People who are unsteady on their feet need something firm to hold when they rise from a bed, chair or toilet. Many rent, so they may not fix rails to the walls, or the wall is too far away. They need a security grab pole: a floor-to-ceiling pole with a grab handle that can be turned to face the user. A relative or carer puts it up alone. The user then works up it hand over hand. It stands in heated indoor rooms, on hard floors that are sometimes damp from mopping, under flat, solid ceilings.

The maker is a mobility-aid firm with tube, sheet, machining, welding and paint shops. It has regular suppliers of castings, forgings, mouldings, extrusions, springs, turned and headed parts, plating and fasteners.

| Need | Target or limit |
|---|---|
| Ceiling height | 2,130 to 3,050 mm |
| Fixing | no drilling; optional wood screws into joists 406 mm apart |
| User | 136 kg: 1,334 N down, or straight out from the pole, at any handhold |
| One-handed pull across the handle | 350 N without the pole turning, floor dry or damp |
| Handhold heights | lowest at most 950 mm, highest at least 1,150 mm, at most 200 mm apart |
| Grip | 25 to 35 mm thick, reaching at least 180 mm out |
| Facing | all round, steps of at most 60°; release at most 30 N; play at the grip at most 15 mm |
| On the floor | at most 210 mm across, edge at most 12 mm high |
| On the ceiling | within 650 x 300 mm, at most 0.4 MPa |
| Putting up | one person, at most 150 N on the supplied tool |
| Mass | at most 10 kg |
| Life | 10 years, turned 20 times a day |
| Volume and cost | 30,000 a year; at most €60 ex works |

## Design

**What has to be held**

I size the handle for the rated 1,334 N and for 400 N across it, a little over the brief's 350 N. Three cases matter:

- Weight on the outermost grip, 226 mm from the pole's axis: 1,334 x 0.226 = 301 N m.
- A pull across that grip: 400 x 0.226 = 90 N m, which tries to spin the pole on the floor.
- A 1,334 N pull straight out at the top handhold, 1,306 mm up, under a 3,048 mm ceiling. With free ends that is 1,334 x 1,306 x 1,742 / 3,048 = 996 N m.

**Staying up without holes**

Friction has to hold the pole, so it is wedged between floor and ceiling. A rubber ring at the base's rim grips at a mean radius of 85 mm. I reckon with a friction of 0.3 on a damp floor. The brief's 350 N then needs 350 x 226 / (85 x 0.3) = 3,100 N of thrust. A full pull straight out at the lowest handhold puts 970 N sideways on the floor and needs 970 / 0.3 = 3,230 N, so I set that.

| Choice | Taken | Alternative | Why it loses |
|---|---|---|---|
| Thrust | screw jack | spring in the pole | someone must compress 3,230 N by hand |
| Height | pinned telescope plus jack | one long screw | 920 mm of travel is 435 turns |
| Jack's place | just above the handle | at the ceiling | work at up to 3 m |
| Handle lock | pin in slots | friction clamp | 79 N m / (0.15 x 19 mm) = 28 kN of clamping |
| Handholds | one bent tube | straight upright handle | only the hand's friction carries the weight |

**Covering 920 mm of ceiling height**

The jack travels 279 mm. Three holes 220 mm apart set the telescope, so neighbouring ranges overlap by 59 mm. With the extension the pole takes 2,373 to 3,092 mm. Without it, the frame is pinned to the upper tube for 2,111 to 2,390 mm.

The thread is 1-5/16-12 UN. Its lead angle of 1.2° locks itself. Two lugs staked across the thread stop the nut while 125 mm of screw is still in the pole, and they cost no extra piece.

The nut needs about 22 N m: 3,230 N x (0.34 mm of lift per radian + 16 mm x 0.16 in the thread + 20 mm x 0.2 on the washer). That is 139 N at 160 mm along the wrench. A hard 200 N pull gives about 4.6 kN. The ceiling beam then sees 4,600 x 500 / 4 / 1,800 mm³ = 319 MPa, below its yield of 355. The wrench is deliberately no longer.

**The column**

The pole is 38.1 x 2 mm tube in S355. It yields at 1,946 mm³ x 355 = 690 N m, less than the 996 N m above. A 48.3 mm pole would carry that, but each column tube would gain about 30% in weight and the sleeve would grow too. The design is already too heavy, so I kept 38.1 mm, but that shortfall can drop a user. The column must go to 48.3 x 2 mm (3,234 mm³ x 355 = 1,148 N m), with screw, post, inner tube and sleeve to match. Bushes, lock, nut and ceiling socket grow with them, and the bar must move out to clear the sleeve, so all these have still to be worked out. The model below doesn't have the thicker column, and must have it before release.

The post, screw and inner tube are all 33.7 mm tube in a 34.1 mm bore. At the thread's root the screw has 2,021 mm³, slightly more than the pole.

**A handle that the jack does not squeeze**

The bar is welded to a sleeve that turns on two acetal bushes. A stop collar, cross-pinned to the pole, carries the weight. The sleeve has 1.5 mm of end float under the jack's thrust washer, so the wedging load passes it by.

The bar is 30 x 1.8 mm tube with three bends of 78 mm radius. It gives four handholds about 160 mm apart with only two welds. If one root took everything, it would see 1,334 x 202 mm / 1,061 mm³ = 254 MPa.

The inner bend clears the sleeve by only 7 mm, too little for a finger to slip in.

**Turning and locking**

A sprung plunger enters one of eight upright slots, 45° apart, cut through the pole and a collar welded round it. The collar replaces metal that the slots remove. The slots are 8.2 mm wide on a 7.9 mm plunger, but 11 mm high, so errors in the sleeve's height cannot keep the plunger out.

Pulling the knob 8 mm frees it. The spring is 2.1 N/mm and compressed 3.5 mm when seated, so it pushes with 7 N, then 24 N.

**A low foot**

A socket round the pole would make a wide lump at the floor. Instead a post inside the pole rises from an 8 mm disc. At 6 mm the disc would yield at the edge of its centre hole under about 5.4 kN, and a hard 200 N pull on the wrench plus the user's weight make 4.6 + 1.3 = 5.9 kN. At 8 mm it bears 5.4 x (8 / 6)² = 9.6 kN. Slots in the pole's foot, tapered 4° a side, wedge on a key pin through the post. They pass on torque without rocking.

**Making 30,000 a year**

The cost aim rules out castings and special sections: most of the pole is stock tube, sawn and welded.

| Pieces | Material | Process and what it asks |
|---|---|---|
| Column tubes, sleeve, post, key pin, index collar, socket | S355 | saw, drill, weld; lock slots milled through pole and collar together |
| Stop collar | S235 | saw, drill |
| Grab bar | S355 | mandrel bending: one radius, 46 mm straights to clamp; one drain hole |
| Ceiling beam, cross members | S355, 50 x 25 mm tube | square saw cuts, MIG welds |
| Base, wrench; thrust washer | S355; S235 | blanked; base then drilled for its floor screws and its rim bevelled |
| Jack screw | S355 heavy tube | threaded on a lathe, staked after the nut is on |
| Jack nut; barrel cap | C10C | cold formed; nut then threaded |
| Plunger | 23MnB4 | cold headed, thread rolled, hardened |
| Barrel | S355 | turned from bar |
| Bushes, slip washer | acetal | injection moulded: even walls, draft |
| Knob | bakelite | moulded over a threaded insert |
| Ceiling pads; floor pad | EPDM | moulded; die cut |
| Thread cover | PVC | extruded, cut |
| Spring | spring steel | coiled |

Clevis pins (ISO 2341, 8 x 50), R-clips, the spring pin (ISO 8752, 6 x 45) and the M5 insert are bought.

**Putting it together**

1. Weld and coat the base, pole, handle, column pieces and frame. Then fit rubber and plastic.
2. Lower the handle over the pole. Snap in the lower bush, and pin the stop collar beneath it.
3. Fit plunger, spring and cap. Hold the plunger's slotted tip with a screwdriver through the sleeve while the knob goes on.
4. Run the nut onto the screw and stake the thread.
5. On site, join base, pole, washers, column, cover, extension and frame, fit the pins and clips, stand the pole plumb and tighten.

**Check against the brief**

| Target | Verdict |
|---|---|
| Ceilings | met: 2,111 to 3,092 mm |
| No drilling, 406 mm joists | joist holes met. No drilling: to be tested on dry and damp floors, which must give a friction of 0.3; any that give less miss this need, since floor screws mean drilling, and call for a grippier floor pad. The optional ceiling screws only stop the frame sliding and are not drawn tight |
| 1,334 N down | to be tested: 254 MPa at the bar's root, but the sleeve wall at the welds is not worked out |
| 1,334 N straight out | missed: no margin under 2.44 m, and short under higher ceilings. With the ends held flat by the thrust I estimate first yield at 1,330 N under 2.44 m and 1,000 N under 3.05 m, still to be tested. At the lowest handhold the floor must also hold 970 N sideways, a friction of 970 / 3,230 = 0.3 |
| 350 N across | to be tested, dry and damp: needs friction of 350 x 226 / (85 x 3,230) = 0.29. At 0.3 the base turns at about 360 N; with 2,500 N of thrust it would turn at 280 N |
| Handholds | met: 828 to 1,306 mm, 160 mm apart |
| Grip | met: 30 mm thick, 217 mm beyond the sleeve |
| Facing steps, release | met: 45°, 24 N with no pull on the bar |
| Play | (0.3 + 0.2 + 0.4) / 20 x 226 = 10 mm; to be tested, as it grows while the slots bed in |
| Floor | met: 188 mm across, 11 mm high |
| Ceiling | size met: 574 x 294 mm. Pressure to be tested; the set thrust with nobody on the bar gives 3,230 N / (4 x 52 x 113 mm) = 0.14 MPa, and a hard 200 N pull on the wrench 0.20. A full pull on the bar can tip the set thrust onto two pads. Pads only 43 mm long would then press at 0.72 MPa; these press at 3,230 / (2 x 52 x 113) = 0.27. A slanting pull loads one of the two more: one may take up to 73% of the thrust, and its real share is to be tested |
| Putting up | force to be tested: 139 N is too near 150 to rest on guessed friction, so the pull must be measured. The thicker column's larger nut will need a wrench another 40 mm longer (3,230 x (0.34 + 21 x 0.16 + 25 x 0.2) / 200 = 141 N). One person keeping it plumb meanwhile: to be tested |
| Mass | missed: 14.3 kg (column tubes 4.8, screw 1.8, sleeve 1.5, bar 1.3, base 1.6, rest 3.3). The thicker column takes it past 14.3 + 0.3 x 4.8 (column) + 0.2 x 3.3 (screw, sleeve) = 16.4 kg: will the buyer accept that, or pay for a lighter alloy, whose strength at the welds must still be worked out? |
| Life | to be tested over 10 x 365 x 20 = 73,000 turns; fatigue at the bar's welds, which may see 254 MPa, must be worked out first |
| Cost | not costed; served by stock tube, two bar welds, the staked stop and standard pins |

I accept these weak spots, except the floor's and the nut's:

- Floor friction alone resists turning. This stays open until the floors are tested.
- The single plain nut has no lock or load indicator, so it must be retightened monthly. If that is forgotten the pole can fall with its user, so it needs a lock nut and a stiff spring that holds and shows the thrust, both at the lowest ceiling. Tilting the pole up there takes √(2,111² + 240²) = 2,125 mm, which leaves only 5 mm, so the upper tube must be shortened to make room. The spring's rate and travel, and the height that remains for the lock nut, have still to be worked out; the model has neither piece, and must have both before release.
- The thread cover is loose.
- I estimate that collar, sleeve and bar start to yield locally at about 490 N across the grip.
- The lower bush beds in beside its snap fingers.

design.py (build123d, millimetres) builds the pieces and their assembly, and ends with product, the parts list, where each made piece names the folder of its shop programs. Its other words: bodies: what moves as one, the first standing still; joins: how the copies of a body hold; joints: a tree, each at 0 in the pose drawn; after: joints that move first; holds_by: the pair that keeps a setting, or hand, or load; lifts_off: kept on by its weight, or free to be pulled out; loose: taken away before the rest moves; flexible: thin and springy; stops: copies that meet at the end of a range; couples: gears, screws, belts and cables; springs: their two ends; order: each copy with the way it comes from, and how far; show: about six seconds of the product at work; stands: false if it is held, hung or bolted down; mounted: what a wall, door or bench holds; comes_out: pulls right out; beside: lies by the product; bends: pressed aside as the other moves; carries: the load of its use; yearly: how many are made in a year; spec: the ratings, loads, sizes and flows of such a product.

FILE: design.py
"""Floor-to-ceiling grab pole: pinned telescope, screw jack, and a curved bar that locks every 45 degrees."""
import math

from build123d import *


# Column tubes: drawn over a mandrel, with no seam in the bore, and within 0.1 inside and outside
POLE_D = 38.1
POLE_WALL = 2
INNER_D = 33.7  # everything that goes inside a pole tube
INNER_WALL = 1.5
SCREW_WALL = 5.6  # stronger in bending at the thread's root than the pole
POST_WALL = 3.2
POLE_L = 1350
UPPER_L, EXTENSION_L = 684, 259

# Base
BASE_D = 188
BASE_T = 8
RIM_W = 8
RIM_SLOPE = 30
ANCHOR_D = 6.5  # for optional wood screws in floor and joists
FLOOR_HOLE_R = 72
FLOOR_PAD_D, FLOOR_PAD_BORE, FLOOR_PAD_T = 186, 154, 3  # a ring at the rim, so that it grips far from the axis
POST_L = 62
POST_Z = 6  # short of the base's underside, to leave room for the weld
WELD_PLAY = 0.2  # in a hole that takes a welded piece
KEY_D, KEY_L, KEY_UP = 10, 37, 13  # the key pin, and its height above the base
SLOT_L, SLOT_TAPER = 16, 4  # to the centre of its round end; its flanks wedge on the key pin
SLOT_GRIP = 0.03  # a flank: the jack's load beds it in as the pole seats, and no play is left

# Sleeve and bar
SWING = -22.5  # where the bar stands, from +x
SLEEVE_D = 48.3
SLEEVE_WALL = 2  # thicker than the bar that is welded to it
SLEEVE_L = 664
BUSH_BORE, BUSH_D, BUSH_L, BUSH_DRAFT = 38.4, 44.2, 22, 0.6
FLANGE_T = 3
FINGER_IN, FINGER_OUT, FINGER_W, FINGER_GAP = 20.1, 21.7, 4, 2  # each bush's two snap fingers, square to the bar's load
FINGER_Z, BARB_R, BARB_Z = 5, 22.8, 18
CATCH_D, CATCH_Z = 6, 20  # the barbs' holes, from the sleeve's ends
END_FLOAT = 1.5  # keeps the jack's load off the sleeve
STOP_L, STOP_WALL = 16, 4.8  # the stop collar, flush with the sleeve
BAR_D = 30
BAR_WALL = 1.8
BAR_R = 78
BAR_Z = 1067
BAR_OUT = 148  # pole's axis to the outer bends' centres; the inner bend's gap of 7 takes no finger
RUNG_L, RUNG_SLOPE = 46, 8
BAR_START = 15  # the bent tube's ends before coping
DRAIN_D, DRAIN_OUT = 5, 45

# Lock: lengths run outward from the barrel's nose
LOCK_Z = 755
POSITIONS = 8
INDEX_D = 43
INDEX_WALL = 2.3
INDEX_L = 36
INDEX_SLOT_W = 8.2  # slight play, so that the plunger drops in by its spring
INDEX_SLOT_H = 11  # upright, so that the stop collar alone sets the sleeve's height
NOSE_R = 22.3  # pole's axis to the barrel's nose
BARREL_D = 15
BARREL_L = 38.5
GUIDE_D = 8.1
GUIDE_L = 8
CHAMBER_D = 11
CAP_THREAD, CAP_PITCH = 12, 1  # M12 x 1
TAP_L = 15
CAP_L = 13
CAP_AF, CAP_HEAD = 13, 3
CAP_BORE = 6.7
PLUNGER_D = 7.9
PLUNGER_OUT = 7
LEAD_W, LEAD_L = 0.9, 1.6  # the cone that finds the hole
TIP_SLOT_W, TIP_SLOT_L = 1.2, 1.5  # a screwdriver holds the plunger while the knob is screwed on or off
DRIVER_HOLE = 6.5  # for that screwdriver, in the sleeve opposite the barrel
COLLAR_D, COLLAR_L = 10.6, 2.5
STEM_D = 6.5
STEM_THREAD, STEM_PITCH, STEM_THREAD_L = 5, 0.8, 7  # M5
STROKE = 8
SPRING_D, SPRING_WIRE, SPRING_FREE, SPRING_COILS = 10.2, 0.9, 18.5, 4  # 7 N seated, 24 N pulled
KNOB_FROM, KNOB_TO = 13, 54
KNOB_NECK, KNOB_D = 19.6, 33
KNOB_EDGE = 4
KNOB_FLOOR = 42.5
KNOB_BORE = 15.6
KNOB_DRAFT = 1
INSERT_D, INSERT_L = 6, 8

# Jack
THREAD_D, PITCH = 33.3, 25.4 / 12  # 1-5/16-12 UN
SCREW_TAIL = 130  # under the nut at full travel: it carries the bending into the pole
STAKE_L, STAKE_H, STAKE_ARC = 4, 0.3, 30  # two lugs staked across the thread there stop the nut
SCREW_PLAIN, RUN_OUT = 12, 3  # between the full thread and the upper tube
SCREW_SEAT = 50  # inside the upper tube
SCREW_TIP = 1.5
JACK_TRAVEL = 279
JACK_SET = 80  # thread above the nut
NUT_AF, NUT_H = 44, 13  # six turns of thread, under 5 MPa in shear
NUT_BEVEL = 30
WASHER_BORE = 34.2
THRUST_D, THRUST_T = 48, 3
SLIP_D, SLIP_T = 45, 2
COVER_D, COVER_WALL, COVER_L = 43, 2, 403

# Wrench: so short that a firm pull sets the jack, and a hard one bends nothing
WRENCH_L, WRENCH_W, WRENCH_T = 200, 25, 4  # its length counts from the nut's axis
WRENCH_HEAD, WRENCH_NECK = 88, 55
JAW_L, JAW_TIP, JAW_PLAY = 20, 10, 0.6
JAW_R, HEAD_R = 4, 28
WRENCH_Y = 118  # it lies on the floor behind the base

# Telescope: with the jack it takes ceilings of 2111 to 2390 without the extension, and 2373 to 3092 with it
PIN_HOLE = 8.5  # for an ISO 2341 clevis pin of 8
PIN_DOWN = 96  # height pin under the upper tube's end
BEAD_GAP = 3  # between upper tube and extension, for the weld
HOLE_STEP, HOLE_COUNT = 220, 3  # for ceilings of 8, 9 and 10 ft
INNER_L = 620
INNER_SEAT = 50  # inside the extension
TOP_PIN_DOWN = 26  # top pin under the end of the extension or, for low ceilings, of the upper tube

# Ceiling frame
BOX_W, BOX_H, BOX_R = 50, 25, 3
BEAM_WALL, CROSS_WALL = 1.5, 1.2
CROSS_X = 250
FRAME_W = 294
JOISTS = 406  # 16 inch framing
SOCKET_D, SOCKET_WALL, SOCKET_L = 42, 1.6, 41  # welded under the beam, which stays whole where it bends most
SOCKET_PIN = 13  # above the socket's mouth
PAD_W, PAD_FLAT, PAD_L = 74, 54, 115  # so long that two pads can take the whole thrust
PAD_OVER, PAD_UNDER, PAD_END = 9, 5, 4  # rubber round the tube
PAD_GRIP = 1.2  # stretch on the tube
PAD_EDGE = 1.5

# Bought: clevis pin ISO 2341 B 8 x 50, R-clip DIN 11024 1.6, spring pin ISO 8752 6 x 45
PIN_D, PIN_L, PIN_HEAD, PIN_K, PIN_EYE, PIN_END = 8, 50, 14, 3, 2, 3.5
CLIP_D, CLIP_L = 1.6, 36
ROLL_D, ROLL_L, ROLL_WALL, ROLL_SLOT, ROLL_LEAD = 6, 45, 1.2, 0.7, 1.3

# Heights above the floor, and lengths that follow
POLE_Z = FLOOR_PAD_T + BASE_T
POLE_TOP = POLE_Z + POLE_L
SLEEVE_TOP = POLE_TOP - END_FLOAT - FLANGE_T
SLEEVE_Z = SLEEVE_TOP - SLEEVE_L
STOP_Z = SLEEVE_Z - FLANGE_T - STOP_L
ROLL_Z = STOP_Z + STOP_L / 2
NUT_Z = POLE_TOP + THRUST_T + SLIP_T
UPPER_Z = NUT_Z + NUT_H + JACK_SET + SCREW_PLAIN
THREAD_L = SCREW_TAIL + NUT_H + JACK_TRAVEL
SCREW_L = THREAD_L + SCREW_PLAIN + SCREW_SEAT
SCREW_Z = UPPER_Z + SCREW_SEAT - SCREW_L
HEIGHT_PIN_Z = UPPER_Z + UPPER_L - PIN_DOWN
EXTENSION_Z = UPPER_Z + UPPER_L + BEAD_GAP
INNER_Z = EXTENSION_Z + INNER_SEAT - INNER_L
TOP_PIN_Z = EXTENSION_Z + EXTENSION_L - TOP_PIN_DOWN
SOCKET_Z = TOP_PIN_Z - SOCKET_PIN
BEAM_Z = SOCKET_Z + SOCKET_L + BOX_H / 2
CEILING = BEAM_Z + BOX_H / 2 + PAD_OVER
BEAM_L = 2 * CROSS_X - BOX_W
CROSS_L = FRAME_W - 2 * PAD_END
HEIGHT_HOLES = [HEIGHT_PIN_Z - INNER_Z - k * HOLE_STEP for k in range(HOLE_COUNT)]
BAR_HALF = BAR_R * (1 + 2 * math.cos(math.radians(RUNG_SLOPE))) + RUNG_L * math.sin(math.radians(RUNG_SLOPE))
BAR_BENDS = [(RUNG_SLOPE - 180, RUNG_L), (180 - 2 * RUNG_SLOPE, RUNG_L), (RUNG_SLOPE - 180, BAR_OUT - BAR_START)]  # each with the straight after it
CATCHES = [CATCH_Z, SLEEVE_L - CATCH_Z]
SPRING_AT = GUIDE_L + COLLAR_L
SPRING_L = BARREL_L - CAP_L - SPRING_AT
SHOULDER_AT = BARREL_L - CAP_L - STROKE

UP = (Align.CENTER, Align.CENTER, Align.MIN)
DOWN = (Align.CENTER, Align.CENTER, Align.MAX)


def tube(d, wall, length):
    """A cut length of round tube, standing on z = 0."""
    with BuildPart(mode=Mode.PRIVATE) as stock:
        with BuildSketch():
            Circle(d / 2)
            Circle(d / 2 - wall, mode=Mode.SUBTRACT)
        extrude(amount=length)
    return stock.part


def box_tube(wall, length):
    """A cut length of the frame's tube, along x and centred."""
    with BuildPart(mode=Mode.PRIVATE) as stock:
        with BuildSketch(Plane.YZ):
            RectangleRounded(BOX_W, BOX_H, BOX_R)
            RectangleRounded(BOX_W - 2 * wall, BOX_H - 2 * wall, BOX_R - wall, mode=Mode.SUBTRACT)
        extrude(amount=length / 2, both=True)
    return stock.part


def radial(z, angle=0):
    """A place on the axis at height z, whose own z points outward at that angle from +x."""
    return Pos(0, 0, z) * Rot(0, 0, angle) * Rot(0, 90, 0)


def make_floor_pad():
    with BuildPart() as pad:
        with BuildSketch():
            Circle(FLOOR_PAD_D / 2)
            Circle(FLOOR_PAD_BORE / 2, mode=Mode.SUBTRACT)
        extrude(amount=FLOOR_PAD_T)
    return pad.part


def make_base():
    with BuildPart() as base:
        Cylinder(BASE_D / 2, BASE_T, align=UP)
        top = base.faces().sort_by(Axis.Z)[-1]
        chamfer(top.edges(), RIM_W, RIM_W * math.tan(math.radians(RIM_SLOPE)), reference=top)
        Hole((INNER_D + WELD_PLAY) / 2)
        with PolarLocations(FLOOR_HOLE_R, 2):
            Hole(ANCHOR_D / 2)
    return base.part


def make_base_post():
    with BuildPart() as post:
        add(tube(INNER_D, POST_WALL, POST_L))
        with Locations(radial(POLE_Z + KEY_UP - POST_Z, 90)):
            Hole((KEY_D + WELD_PLAY / 2) / 2)
    return post.part


def make_key_pin():
    with BuildPart() as pin:
        Cylinder(KEY_D / 2, KEY_L)
    return pin.part


def slot_flank(start):
    """Half width and height at both ends of a foot slot's flank, from that height up to the round end."""
    a = math.radians(SLOT_TAPER)
    seat = KEY_D / 2 - SLOT_GRIP
    end = seat - (SLOT_L - KEY_UP) * math.sin(a)
    return (seat / math.cos(a) + (KEY_UP - start) * math.tan(a), start), (end * math.cos(a), SLOT_L + end * math.sin(a))


def index_slots(z):
    """The room of the lock's slots at height z, through both walls of pole and collar."""
    with BuildPart(mode=Mode.PRIVATE) as slots:
        with BuildSketch(*[Plane(radial(z, k * 360 / POSITIONS)) for k in range(POSITIONS // 2)]):
            SlotOverall(INDEX_SLOT_H, INDEX_SLOT_W)
        extrude(amount=INDEX_D, both=True)
    return slots.part


def make_main_pole():
    (mouth, _), (top, z) = slot_flank(0)
    with BuildPart() as pole:
        add(tube(POLE_D, POLE_WALL, POLE_L))
        with BuildSketch(Plane.XZ):  # the foot straddles the key pin
            with BuildLine():
                flanks = Polyline((-top, z), (-mouth, 0), (mouth, 0), (top, z))
                TangentArc((top, z), (-top, z), tangent=flanks % 1)
            make_face()
        extrude(amount=POLE_D, both=True, mode=Mode.SUBTRACT)
        with Locations(radial(ROLL_Z - POLE_Z)):
            Hole(ROLL_D / 2)
        add(index_slots(LOCK_Z - POLE_Z), mode=Mode.SUBTRACT)
    return pole.part


def make_index_collar():
    with BuildPart() as collar:
        add(tube(INDEX_D, INDEX_WALL, INDEX_L))
        add(index_slots(INDEX_L / 2), mode=Mode.SUBTRACT)
    return collar.part


def make_stop_collar():
    with BuildPart() as collar:
        add(tube(SLEEVE_D, STOP_WALL, STOP_L))
        with Locations(radial(STOP_L / 2)):
            Hole(ROLL_D / 2)
    return collar.part


def make_sleeve():
    with BuildPart() as sleeve:
        add(tube(SLEEVE_D, SLEEVE_WALL, SLEEVE_L))
        with Locations(radial(LOCK_Z - SLEEVE_Z)):
            Cylinder((BARREL_D + WELD_PLAY) / 2, SLEEVE_D, align=UP, mode=Mode.SUBTRACT)
        with Locations(radial(LOCK_Z - SLEEVE_Z, 180)):
            Cylinder(DRIVER_HOLE / 2, SLEEVE_D, align=UP, mode=Mode.SUBTRACT)
        with Locations([radial(z, 90) for z in CATCHES]):
            Hole(CATCH_D / 2)
    return sleeve.part


def bush_hollows():
    """The bore, and the window under each barb, all open toward the flange."""
    with BuildPart(mode=Mode.PRIVATE) as hollows:
        with BuildSketch(Plane.XY.offset(BUSH_L)):
            Circle(BUSH_BORE / 2)
        extrude(amount=-BUSH_L - FLANGE_T, taper=-BUSH_DRAFT)
        with BuildSketch(Plane.XY.offset(-FLANGE_T)):
            with PolarLocations(FINGER_OUT, 2):
                Rectangle(FINGER_W + 1, FINGER_W + 1, align=(Align.MIN, Align.CENTER))
        extrude(amount=FLANGE_T + BARB_Z, taper=BUSH_DRAFT)
    return hollows.part


def make_bush():
    with BuildPart(mode=Mode.PRIVATE) as finger:
        for z, reach in ((FINGER_Z, BARB_R), (BARB_Z, BARB_R), (BUSH_L, FINGER_OUT)):
            lean = (z - FINGER_Z) * math.tan(math.radians(BUSH_DRAFT))
            with BuildSketch(Plane.XY.offset(z)):
                with Locations((reach, 0)):
                    Rectangle(reach - FINGER_IN - lean, FINGER_W - 2 * lean, align=(Align.MAX, Align.CENTER))
        loft(ruled=True)
    with BuildPart() as bush:
        with BuildSketch():
            Circle(BUSH_D / 2)
        extrude(amount=BUSH_L, taper=BUSH_DRAFT)
        with BuildSketch(Plane.XY.offset(FINGER_Z)):
            Rectangle(SLEEVE_D, FINGER_W + 2 * FINGER_GAP)
        extrude(amount=BUSH_L, taper=-BUSH_DRAFT, mode=Mode.SUBTRACT)
        Cylinder(SLEEVE_D / 2, FLANGE_T, align=DOWN)
        with PolarLocations(0, 2):
            add(finger.part)
        add(bush_hollows(), mode=Mode.SUBTRACT)
    return bush.part


def make_grab_bar():
    with BuildPart() as bar:
        with BuildLine() as path:
            step = Line((BAR_START, BAR_HALF), (BAR_OUT, BAR_HALF))
            for angle, straight in BAR_BENDS:
                step = JernArc(step @ 1, step % 1, BAR_R, angle)
                step = Line(step @ 1, step @ 1 + straight * (step % 1))
        with BuildSketch(Plane.YZ.offset(BAR_START).shift_origin((BAR_START, BAR_HALF, 0))):
            Circle(BAR_D / 2)
            Circle(BAR_D / 2 - BAR_WALL, mode=Mode.SUBTRACT)
        sweep(path=path.line)
        Cylinder(SLEEVE_D / 2, 3 * BAR_HALF, rotation=(90, 0, 0), mode=Mode.SUBTRACT)  # coped to the sleeve
        with Locations(Location((DRAIN_OUT, -BAR_HALF, 0), (90, 0, 0))):
            Cylinder(DRAIN_D / 2, BAR_D, align=UP, mode=Mode.SUBTRACT)
    return bar.part


def make_barrel():
    with BuildPart() as barrel:
        Cylinder(BARREL_D / 2, BARREL_L, align=UP)
        with Locations((0, 0, BARREL_L)):
            CounterBoreHole(GUIDE_D / 2, CHAMBER_D / 2, BARREL_L - GUIDE_L)
            Hole(CAP_THREAD / 2, TAP_L)
    return barrel.part


def make_barrel_cap():
    with BuildPart() as cap:
        with BuildSketch():
            RegularPolygon(CAP_AF / 2, 6, major_radius=False)
        extrude(amount=CAP_HEAD)
        Cylinder(CAP_THREAD / 2, CAP_L, align=DOWN)
        Hole(CAP_BORE / 2)
    return cap.part


def plunger_outline():
    """Radius and height round the plunger from tip to knob, before its thread is rolled."""
    r, blank, end = PLUNGER_D / 2, (STEM_THREAD - 0.65 * STEM_PITCH) / 2, KNOB_FLOOR + STEM_THREAD_L
    return [(0, -PLUNGER_OUT), (r - LEAD_W, -PLUNGER_OUT), (r, LEAD_L - PLUNGER_OUT), (r, GUIDE_L),
            (COLLAR_D / 2, GUIDE_L), (COLLAR_D / 2, SPRING_AT), (r, SPRING_AT), (r, SHOULDER_AT),
            (STEM_D / 2, SHOULDER_AT), (STEM_D / 2, KNOB_FLOOR), (blank, KNOB_FLOOR), (blank, end), (0, end)]


def make_plunger():
    with BuildPart() as plunger:
        with BuildSketch(Plane.XZ):
            Polygon(*plunger_outline(), align=None)
        revolve(axis=Axis.Z)
        with Locations((0, 0, KNOB_FLOOR + STEM_PITCH)):
            Cylinder(STEM_THREAD / 2, STEM_THREAD_L - STEM_PITCH, align=UP)
        with Locations((0, 0, -PLUNGER_OUT)):
            Box(PLUNGER_D, TIP_SLOT_W, TIP_SLOT_L, align=UP, mode=Mode.SUBTRACT)
    return plunger.part


def make_spring():
    return tube(SPRING_D, SPRING_WIRE, SPRING_L)


def make_knob():
    mouth = KNOB_BORE / 2 + (KNOB_FLOOR - KNOB_FROM) * math.tan(math.radians(KNOB_DRAFT))
    crown = KNOB_TO - KNOB_EDGE
    with BuildPart() as knob:
        with BuildSketch(Plane.XZ):
            with BuildLine():
                Polyline((KNOB_D / 2 - KNOB_EDGE, KNOB_TO), (0, KNOB_TO), (0, KNOB_FLOOR + INSERT_L),
                         (INSERT_D / 2, KNOB_FLOOR + INSERT_L), (INSERT_D / 2, KNOB_FLOOR), (KNOB_BORE / 2, KNOB_FLOOR),
                         (mouth, KNOB_FROM), (KNOB_NECK / 2, KNOB_FROM), (KNOB_D / 2, crown))
                CenterArc((KNOB_D / 2 - KNOB_EDGE, crown), KNOB_EDGE, 0, 90)
            make_face()
        revolve(axis=Axis.Z)
    return knob.part


def make_insert():
    with BuildPart() as insert:
        Cylinder(INSERT_D / 2, INSERT_L, align=DOWN)
        Hole(STEM_THREAD / 2)
    return insert.part


def make_thrust_washer():
    with BuildPart() as washer:
        Cylinder(THRUST_D / 2, THRUST_T, align=UP)
        Hole(WASHER_BORE / 2)
    return washer.part


def make_slip_washer():
    with BuildPart() as washer:
        Cylinder(SLIP_D / 2, SLIP_T, align=UP)
        Hole(WASHER_BORE / 2)
    return washer.part


def nut_outline(bore, radius):
    """Radius and height round the nut's turned faces, before the flats."""
    drop = (radius - NUT_AF / 2) * math.tan(math.radians(NUT_BEVEL))
    return [(bore / 2, 0), (NUT_AF / 2, 0), (radius, drop), (radius, NUT_H - drop), (NUT_AF / 2, NUT_H), (bore / 2, NUT_H)]


def make_jack_nut():
    with BuildPart() as nut:
        with BuildSketch(Plane.XZ):
            Polygon(*nut_outline(THREAD_D, 0.6 * NUT_AF), align=None)
        revolve(axis=Axis.Z)
        with BuildSketch():
            RegularPolygon(NUT_AF / 2, 6, major_radius=False)
        extrude(amount=NUT_H, mode=Mode.INTERSECT)
    return nut.part


def screw_blank():
    """The screw before it is staked, as the nut is run on."""
    with BuildPart(mode=Mode.PRIVATE) as blank:
        with BuildSketch(Plane.XZ):
            bore, r, shank, end = INNER_D / 2 - SCREW_WALL, THREAD_D / 2, INNER_D / 2, THREAD_L + RUN_OUT
            Polygon((bore, 0), (r - SCREW_TIP, 0), (r, SCREW_TIP), (r, end), (shank, end + RUN_OUT), (shank, SCREW_L), (bore, SCREW_L), align=None)
        revolve(axis=Axis.Z)
    return blank.part


def make_jack_screw():
    with BuildPart() as screw:
        add(screw_blank())
        for top, mode in ((SCREW_TAIL, Mode.ADD), (SCREW_TAIL - STAKE_L, Mode.SUBTRACT)):  # each lug, and the punch's dent under it
            with BuildSketch(Plane.XZ):
                with GridLocations(THREAD_D, 0, 2, 1), Locations((0, top - STAKE_L / 2)):
                    Rectangle(2 * STAKE_H, STAKE_L)
            revolve(axis=Axis.Z, revolution_arc=STAKE_ARC, mode=mode)
    return screw.part

def wrench_outline():
    """Corners and their radii round the wrench, from the throat of its jaws; the handle runs toward +y."""
    jaw = (NUT_AF + JAW_PLAY) / 2
    throat = jaw / math.cos(math.radians(30))
    half = [(jaw, throat / 2, JAW_R), (jaw, -JAW_L, JAW_R), (jaw + JAW_TIP, -JAW_L, JAW_R), (WRENCH_HEAD / 2, throat, HEAD_R),
            (WRENCH_W / 2, WRENCH_NECK, HEAD_R), (WRENCH_W / 2, WRENCH_L, WRENCH_W / 2 - 1)]
    return [(0, throat, JAW_R), *half, *[(-x, y, r) for x, y, r in reversed(half)]]


def make_wrench():
    corners = wrench_outline()
    with BuildPart() as wrench:
        with BuildSketch() as outline:
            Polygon(*[(x, y) for x, y, _ in corners], align=None)
            for x, y, r in corners:
                fillet(outline.vertices().sort_by_distance((x, y, 0))[0], r)
        extrude(amount=WRENCH_T)
    return wrench.part


def make_thread_cover():
    return tube(COVER_D, COVER_WALL, COVER_L)


def make_upper_tube():
    with BuildPart() as upper:
        add(tube(POLE_D, POLE_WALL, UPPER_L))
        with Locations(radial(UPPER_L - PIN_DOWN, 90), radial(UPPER_L - TOP_PIN_DOWN)):
            Hole(PIN_HOLE / 2)
    return upper.part


def make_inner_tube():
    with BuildPart() as inner:
        add(tube(INNER_D, INNER_WALL, INNER_L))
        with Locations([radial(z, 90) for z in HEIGHT_HOLES]):
            Hole(PIN_HOLE / 2)
    return inner.part

def make_extension_tube():
    with BuildPart() as extension:
        add(tube(POLE_D, POLE_WALL, EXTENSION_L))
        with Locations(radial(EXTENSION_L - TOP_PIN_DOWN)):
            Hole(PIN_HOLE / 2)
    return extension.part


def make_ceiling_socket():
    with BuildPart() as socket:
        add(tube(SOCKET_D, SOCKET_WALL, SOCKET_L))
        with Locations(radial(SOCKET_PIN)):
            Hole(PIN_HOLE / 2)
    return socket.part


def make_ceiling_beam():
    with BuildPart() as beam:
        add(box_tube(BEAM_WALL, BEAM_L))
        with GridLocations(JOISTS, 0, 2, 1):
            Hole(ANCHOR_D / 2)
    return beam.part


def make_cross_member():
    return box_tube(CROSS_WALL, CROSS_L)


def make_ceiling_pad():
    """A six-sided boot; the tube's end lies at y = 0 and the tube runs toward +y."""
    with BuildPart() as pad:
        with BuildSketch(Plane.XZ.offset(PAD_END)):
            top, bottom = BOX_H / 2 + PAD_OVER, -BOX_H / 2 - PAD_UNDER
            Polygon((PAD_FLAT / 2, bottom), (PAD_W / 2, (top + bottom) / 2), (PAD_FLAT / 2, top),
                    (-PAD_FLAT / 2, top), (-PAD_W / 2, (top + bottom) / 2), (-PAD_FLAT / 2, bottom), align=None)
        extrude(amount=-PAD_L)
        fillet(pad.edges().filter_by(Axis.Y) + pad.faces().sort_by(Axis.Y)[0].edges(), PAD_EDGE)
        with BuildSketch(Plane.XZ):
            RectangleRounded(BOX_W - PAD_GRIP, BOX_H - PAD_GRIP, BOX_R)
        extrude(amount=-PAD_L, mode=Mode.SUBTRACT)
    return pad.part


def make_clevis_pin():
    with BuildPart() as pin:
        Cylinder(PIN_D / 2, PIN_L, align=DOWN)
        Cylinder(PIN_HEAD / 2, PIN_K, align=UP)
        ends = pin.faces().filter_by(Plane.XY).sort_by(Axis.Z)
        chamfer(ends[0].edges() + ends[-1].edges(), 1)
        with Locations(radial(PIN_END - PIN_L, 90)):
            Hole(PIN_EYE / 2)
    return pin.part


def make_r_clip():
    grip, loop, bend, y = (PIN_D + CLIP_D) / 2 + 0.05, 2.4 * CLIP_D, 2 * CLIP_D, 3.2 * CLIP_D
    x = math.sqrt((grip + bend) ** 2 - y ** 2)  # the bends each side of the pin have their centres at (-x, y) and (x, y)
    back = -x - math.sqrt((bend + loop) ** 2 - (y - loop) ** 2)
    f, g = loop / (loop + bend), grip / (grip + bend)
    tip = CLIP_L + back - loop - CLIP_D / 2
    with BuildPart() as clip:
        with BuildLine() as wire:
            Line((tip, 0), (back, 0))
            a = TangentArc((back, 0), (back + f * (-x - back), loop + f * (y - loop)), tangent=(-1, 0))
            b = TangentArc(a @ 1, (-g * x, g * y), tangent=a % 1)
            c = TangentArc(b @ 1, (g * x, g * y), tangent=b % 1)
            TangentArc(c @ 1, (x + 0.77 * bend, y - 0.64 * bend), tangent=c % 1)
        with BuildSketch(Plane((tip, 0, 0), z_dir=(-1, 0, 0))):
            Circle(CLIP_D / 2)
        sweep(path=wire.line)
    return clip.part


def make_spring_pin():
    with BuildPart() as pin:
        Cylinder(ROLL_D / 2, ROLL_L)
        chamfer(pin.edges().filter_by(GeomType.CIRCLE), ROLL_LEAD, ROLL_WALL / 2)
        Hole(ROLL_D / 2 - ROLL_WALL)
        Box(ROLL_D, ROLL_SLOT, ROLL_L, align=(Align.MIN, Align.CENTER, Align.CENTER), mode=Mode.SUBTRACT)
    return pin.part


def at(z, angle=0):
    return Location((0, 0, z), (0, 0, angle))


LOCK = radial(LOCK_Z, SWING) * at(NOSE_R)
TOP_PIN = radial(TOP_PIN_Z, 180) * at(SOCKET_D / 2, -90)
HEIGHT_PIN = radial(HEIGHT_PIN_Z, -90) * at(POLE_D / 2, -90)
CLIP = at(PIN_END - PIN_L, -90)  # loop down, so that it pulls straight off under the beam

if __name__ == "__main__":
    bush, member, pad, pin, clip = make_bush(), make_cross_member(), make_ceiling_pad(), make_clevis_pin(), make_r_clip()
    assembly = Compound(children=[
        at(0, SWING) * make_floor_pad(),  # Floor pad-1
        at(FLOOR_PAD_T, SWING) * make_base(),  # Base-1
        at(POST_Z, SWING) * make_base_post(),  # Base post-1
        radial(POLE_Z + KEY_UP, SWING + 90) * make_key_pin(),  # Key pin-1
        at(POLE_Z, SWING) * make_main_pole(),  # Main pole-1
        at(LOCK_Z - INDEX_L / 2, SWING) * make_index_collar(),  # Index collar-1
        at(STOP_Z, SWING) * make_stop_collar(),  # Stop collar-1
        radial(ROLL_Z, SWING) * make_spring_pin(),  # Spring pin-1
        at(SLEEVE_Z, SWING) * make_sleeve(),  # Sleeve-1
        at(SLEEVE_Z, SWING + 90) * bush,  # Bush-1
        at(SLEEVE_TOP, SWING + 90) * Rot(180, 0, 0) * bush,  # Bush-2
        at(BAR_Z, SWING) * Rot(90, 0, 0) * make_grab_bar(),  # Grab bar-1
        LOCK * make_barrel(),  # Barrel-1
        LOCK * at(BARREL_L) * make_barrel_cap(),  # Barrel cap-1
        LOCK * make_plunger(),  # Plunger-1
        LOCK * at(SPRING_AT) * make_spring(),  # Spring-1
        LOCK * make_knob(),  # Knob-1
        LOCK * at(KNOB_FLOOR) * Rot(180, 0, 0) * make_insert(),  # Insert-1
        at(POLE_TOP) * make_thrust_washer(),  # Thrust washer-1
        at(POLE_TOP + THRUST_T) * make_slip_washer(),  # Slip washer-1
        at(NUT_Z) * make_jack_nut(),  # Jack nut-1
        at(SCREW_Z) * make_jack_screw(),  # Jack screw-1
        at(NUT_Z + NUT_H) * make_thread_cover(),  # Thread cover-1
        at(UPPER_Z) * make_upper_tube(),  # Upper tube-1
        at(INNER_Z) * make_inner_tube(),  # Inner tube-1
        at(EXTENSION_Z) * make_extension_tube(),  # Extension tube-1
        at(SOCKET_Z) * make_ceiling_socket(),  # Ceiling socket-1
        at(BEAM_Z) * make_ceiling_beam(),  # Ceiling beam-1
        *[Location((x, 0, BEAM_Z), (0, 0, 90)) * member for x in (-CROSS_X, CROSS_X)],  # Cross member
        *[Location((x, 0, BEAM_Z), (0, 0, a)) * Pos(0, -CROSS_L / 2) * pad for x in (-CROSS_X, CROSS_X) for a in (0, 180)],  # Ceiling pad
        *[place * pin for place in (HEIGHT_PIN, TOP_PIN)],  # Clevis pin
        *[place * CLIP * clip for place in (HEIGHT_PIN, TOP_PIN)],  # R-clip
        Location((0, WRENCH_Y, 0)) * make_wrench(),  # Wrench-1
    ])

OUT = [math.cos(math.radians(SWING)), math.sin(math.radians(SWING)), 0]  # along the bar and the lock pin
ACROSS = [-OUT[1], OUT[0], 0]
Z, MINUS_Z = [0, 0, 1], [0, 0, -1]
TURN = 360 / PITCH  # degrees of the nut for a millimetre of lift
USER, HAND, PRELOAD = 1334, 400, 3230  # newtons: the rating of 136 kg, a hand's full pull, and the jack at 22 N m, or 139 N on the wrench
PADS = [f"Ceiling pad-{k}" for k in range(1, 5)]


def made(name, material, finish, **more):
    return {name: {"folder": name.lower().replace(" ", "_"), "material": material, "finish": finish, **more}}


def thread(male, d, pitch, start, end):
    return [{"male": male, "d": d, "pitch": pitch, "from": [0, 0, start], "to": [0, 0, end]}]


def put(copies, way, travel):
    return {"put": copies if isinstance(copies, list) else [copies], "from": way, "travel": travel}


def pinned(name, body, place):
    """A clevis pin that is drawn out once its clip is off."""
    pin, clip = f"{name} pin", f"{name} clip"
    return [{"name": pin, "type": "slide", "on": body, "moves": pin, "at": list(place.position), "axis": list(place.z_axis.direction),
             "range": [0, PIN_L], "comes_out": True},
            {"name": clip, "type": "slide", "on": pin, "moves": clip, "at": list((place * CLIP).position), "axis": MINUS_Z,
             "range": [0, CLIP_L], "loose": True}]


S235, S355, BLACK, ZINC = "mild steel S235", "structural steel S355", "black paint", "zinc steel"
product = {
    "name": "Floor-to-ceiling grab pole",
    "yearly": 30000,
    "pieces": {
        **made("Floor pad", "rubber EPDM", "black rubber"),
        **made("Base", S355, BLACK),
        **made("Base post", S355, BLACK),
        **made("Key pin", S355, BLACK),
        **made("Main pole", S355, BLACK),
        **made("Index collar", S355, BLACK),
        **made("Stop collar", S235, BLACK),
        **made("Sleeve", S355, BLACK),
        **made("Bush", "acetal (POM)", "black plastic"),
        **made("Grab bar", S355, BLACK),
        **made("Barrel", S355, BLACK, threads=thread(False, CAP_THREAD, CAP_PITCH, BARREL_L, BARREL_L - TAP_L)),
        **made("Barrel cap", "cold-heading steel C10C", ZINC, threads=thread(True, CAP_THREAD, CAP_PITCH, -CAP_PITCH, -CAP_L)),
        **made("Plunger", "bolt steel 23MnB4", ZINC, threads=thread(True, STEM_THREAD, STEM_PITCH, KNOB_FLOOR + STEM_PITCH, KNOB_FLOOR + STEM_THREAD_L)),
        **made("Spring", "spring steel", "steel"),
        **made("Knob", "bakelite", "#262426 plastic"),
        **made("Thrust washer", S235, ZINC),
        **made("Slip washer", "acetal (POM)", "black plastic"),
        **made("Jack nut", "cold-heading steel C10C", ZINC, threads=thread(False, THREAD_D, PITCH, 0, NUT_H)),
        **made("Jack screw", S355, ZINC, threads=thread(True, THREAD_D, PITCH, 0, THREAD_L), set=True),
        **made("Wrench", S355, ZINC),
        **made("Thread cover", "PVC", "#242024 plastic"),
        **made("Upper tube", S355, BLACK),
        **made("Inner tube", S355, ZINC),
        **made("Extension tube", S355, BLACK),
        **made("Ceiling socket", S355, BLACK),
        **made("Ceiling beam", S355, BLACK),
        **made("Cross member", S355, BLACK),
        **made("Ceiling pad", "rubber EPDM", "black rubber"),
        "Insert": {"bought": f"INSERT M{STEM_THREAD}x{INSERT_L}"},
        "Clevis pin": {"bought": "clevis pin ISO2341 B 8 x 50, 2 mm cross hole, zinc-plated", "material": "free-cutting steel", "finish": ZINC, "grams": 23},
        "R-clip": {"bought": "R-clip 1.6 mm, for 6 to 8 mm pin, DIN11024, zinc-plated", "material": "spring steel", "finish": ZINC, "grams": 1.3, "flexible": True},
        "Spring pin": {"bought": "slotted spring pin ISO 8752 6 x 45, heavy duty, 26.04 kN", "material": "spring steel", "finish": "blackened steel", "grams": 6},
    },
    "bodies": {
        "pole": ["Main pole-1"],
        "handle": ["Sleeve-1", "Bush-1", "Bush-2", "Grab bar-1", "Barrel-1", "Barrel cap-1"],
        "lock pin": ["Plunger-1", "Knob-1", "Insert-1"],
        "nut": ["Jack nut-1", "Thread cover-1"],
        "column": ["Jack screw-1", "Upper tube-1"],
        "height pin": ["Clevis pin-1"],
        "height clip": ["R-clip-1"],
        "extension": ["Inner tube-1", "Extension tube-1"],
        "top pin": ["Clevis pin-2"],
        "top clip": ["R-clip-2"],
        "wrench": ["Wrench-1"],
        "ceiling frame": ["Ceiling socket-1", "Ceiling beam-1", "Cross member-1", "Cross member-2", *PADS],
    },
    "joins": [  # all welds are MIG
        ["Floor pad-1", "Base-1", "glue"],
        ["Base post-1", "Base-1", "weld"],
        ["Key pin-1", "Base post-1", "weld"],
        ["Main pole-1", "Base-1", "rests"],
        ["Index collar-1", "Main pole-1", "weld"],
        ["Spring pin-1", "Stop collar-1", "press"],
        ["Spring pin-1", "Main pole-1", "press"],
        ["Grab bar-1", "Sleeve-1", "weld"],
        ["Barrel-1", "Sleeve-1", "weld"],
        ["Bush-1", "Sleeve-1", "snap"],
        ["Bush-2", "Sleeve-1", "snap"],
        ["Knob-1", "Insert-1", "overmould"],
        ["Barrel cap-1", "Barrel-1", "glue"],  # threadlocker
        ["Insert-1", "Plunger-1", "glue"],  # threadlocker
        ["Thread cover-1", "Jack nut-1", "rests"],
        ["Jack screw-1", "Upper tube-1", "weld"],
        ["Inner tube-1", "Extension tube-1", "weld"],
        ["Ceiling socket-1", "Ceiling beam-1", "weld"],
        ["Cross member-1", "Ceiling beam-1", "weld"],
        ["Cross member-2", "Ceiling beam-1", "weld"],
        *[[name, f"Cross member-{1 + k // 2}", "press"] for k, name in enumerate(PADS)],
    ],
    "joints": [
        {"name": "swing", "type": "hinge", "on": "pole", "moves": "handle", "at": [0, 0, BAR_Z], "axis": Z,
         "after": {"pull": STROKE}, "holds_by": ["Plunger-1", "Index collar-1"]},
        {"name": "pull", "type": "slide", "on": "handle", "moves": "lock pin", "at": list(LOCK.position), "axis": OUT, "range": [0, STROKE]},
        {"name": "nut", "type": "hinge", "on": "pole", "moves": "nut", "at": [0, 0, NUT_Z], "axis": MINUS_Z,
         "range": [-JACK_SET * TURN, (JACK_TRAVEL - JACK_SET) * TURN], "lifts_off": True},
        # The column could also turn: the installer's hand holds it, and then the ceiling pads do
        {"name": "jack", "type": "slide", "on": "pole", "moves": "column", "at": [0, 0, POLE_TOP], "axis": Z,
         "range": [-JACK_SET, JACK_TRAVEL - JACK_SET]},
        # The round pins can also turn in their holes, and so can extension and frame once their pins are out
        *pinned("height", "column", HEIGHT_PIN),
        {"name": "telescope", "type": "slide", "on": "column", "moves": "extension", "at": [0, 0, HEIGHT_PIN_Z], "axis": Z,
         "range": [0, (HOLE_COUNT - 1) * HOLE_STEP], "comes_out": True, "after": {"height pin": PIN_L}, "holds_by": ["Clevis pin-1", "Inner tube-1"]},
        *pinned("top", "extension", TOP_PIN),
        # For low ceilings the frame comes off, and is pinned to the upper tube with the extension left out
        {"name": "frame off", "type": "slide", "on": "extension", "moves": "ceiling frame", "at": [0, 0, TOP_PIN_Z], "axis": Z,
         "range": [0, SOCKET_L], "comes_out": True, "after": {"top pin": PIN_L}, "holds_by": ["Clevis pin-2", "Ceiling socket-1"]},
        {"name": "wrench off", "type": "slide", "on": "pole", "moves": "wrench", "at": [0, WRENCH_Y, 0], "axis": Z, "range": [0, 20], "loose": True},
    ],
    "stops": [
        {"joint": "pull", "at": 0, "between": ["Plunger-1", "Barrel-1"]},
        {"joint": "pull", "at": STROKE, "between": ["Plunger-1", "Barrel cap-1"]},
        {"joint": "jack", "at": JACK_TRAVEL - JACK_SET, "between": ["Jack screw-1", "Jack nut-1"]},
    ],
    "couples": [{"follows": "jack", "drive": "nut", "ratio": 1 / TURN, "between": ["Jack screw-1", "Jack nut-1"]}],
    "bends": [["R-clip-1", "Clevis pin-1"], ["R-clip-2", "Clevis pin-2"]],
    "springs": [{"copy": "Spring-1", "from": ["lock pin", list((LOCK * at(SPRING_AT)).position)],
                 "to": ["handle", list((LOCK * at(SPRING_AT + SPRING_L)).position)]}],
    "order": [  # each weldment is coated before its plastic and rubber go on; on site the pole is put together lying down
        {"group": "base", "steps": [{"put": ["Base post-1"]}, put("Key pin-1", ACROSS, 45), put("Base-1", MINUS_Z, 20), put("Floor pad-1", MINUS_Z, 20)]},
        {"group": "handle", "steps": [{"put": ["Sleeve-1"]}, put("Barrel-1", OUT, 20), put("Grab bar-1", OUT, 30), put("Bush-2", Z, 30)]},
        {"group": "knob", "steps": [{"put": ["Insert-1"]}, put("Knob-1", OUT, 45)]},  # moulded as one
        {"group": "pole", "steps": [
            {"put": ["Main pole-1"]}, put("Index collar-1", Z, 640), put("@handle", Z, 700), put("Bush-1", MINUS_Z, 720),
            put("Stop collar-1", MINUS_Z, 700), put("Spring pin-1", OUT, 55),
            put("Plunger-1", OUT, 50), put("Spring-1", OUT, 45), put("Barrel cap-1", OUT, 25), put("@knob", OUT, 45)]},
        {"group": "screw", "steps": [{"put": ["Upper tube-1"]}, put("Jack screw-1", MINUS_Z, 60)]},
        {"group": "column", "steps": [{"put": ["Jack nut-1"]}, put("@screw", Z, THREAD_L)]},  # then the thread is staked
        {"group": "extension", "steps": [{"put": ["Extension tube-1"]}, put("Inner tube-1", MINUS_Z, 60)]},
        {"group": "ceiling frame", "steps": [
            {"put": ["Ceiling beam-1"]}, put("Ceiling socket-1", MINUS_Z, 35), put("Cross member-1", [-1, 0, 0], 20), put("Cross member-2", [1, 0, 0], 20),
            put(PADS[0::2], [0, -1, 0], 120), put(PADS[1::2], [0, 1, 0], 120)]},
        {"put": ["@base"]}, put("@pole", Z, 70), put("Thrust washer-1", Z, 20), put("Slip washer-1", Z, 20), put("@column", Z, THREAD_L),
        put("Thread cover-1", Z, 720), put("@extension", Z, INNER_L), put("Clevis pin-1", [0, -1, 0], 55), put("R-clip-1", MINUS_Z, 30),
        put("@ceiling frame", Z, 70), put("Clevis pin-2", [-1, 0, 0], 55), put("R-clip-2", MINUS_Z, 30), put("Wrench-1", Z, 20),
    ],
    "show": [
        {"move": {"nut": JACK_TRAVEL / 2 * TURN}, "seconds": 2},
        {"move": {"pull": STROKE}, "seconds": 0.5},
        {"move": {"swing": -135}, "seconds": 1.5},
        {"move": {"pull": 0}, "seconds": 0.4},
        {"move": {"pull": STROKE}, "seconds": 0.4},
        {"move": {"swing": 0}, "seconds": 1.2},
        {"move": {"pull": 0}, "seconds": 0.4},
    ],
    "carries": [{"on": ["Grab bar-1"], "newtons": USER}],
    "stands": False,
    "beside": ["Wrench-1"],
    "mounted": ["Floor pad-1", *PADS],  # wedged between floor and ceiling, and held by friction alone
    "spec": {
        "size": [2 * CROSS_X + PAD_W, FRAME_W / 2 + WRENCH_Y + WRENCH_L, CEILING],  # with the wrench where it lies
        "mates": [["Ceiling beam-1", f"holes {JOISTS}"]],
        "grams": 14300,
        "work": [{"drive": "nut", "by": "arm", "out": "jack", "travel": JACK_TRAVEL, "newtons": PRELOAD}],  # through the wrench
        "loads": [{"on": "Grab bar-1", "newtons": force, "way": way, "at": [reach * OUT[0], reach * OUT[1], BAR_Z + up]}
                  for force, way, reach, up in ((USER, MINUS_Z, BAR_OUT, BAR_HALF), (USER, OUT, BAR_OUT, BAR_HALF),
                                                (HAND, ACROSS, BAR_OUT + BAR_R, BAR_HALF - BAR_R))],
    },
}
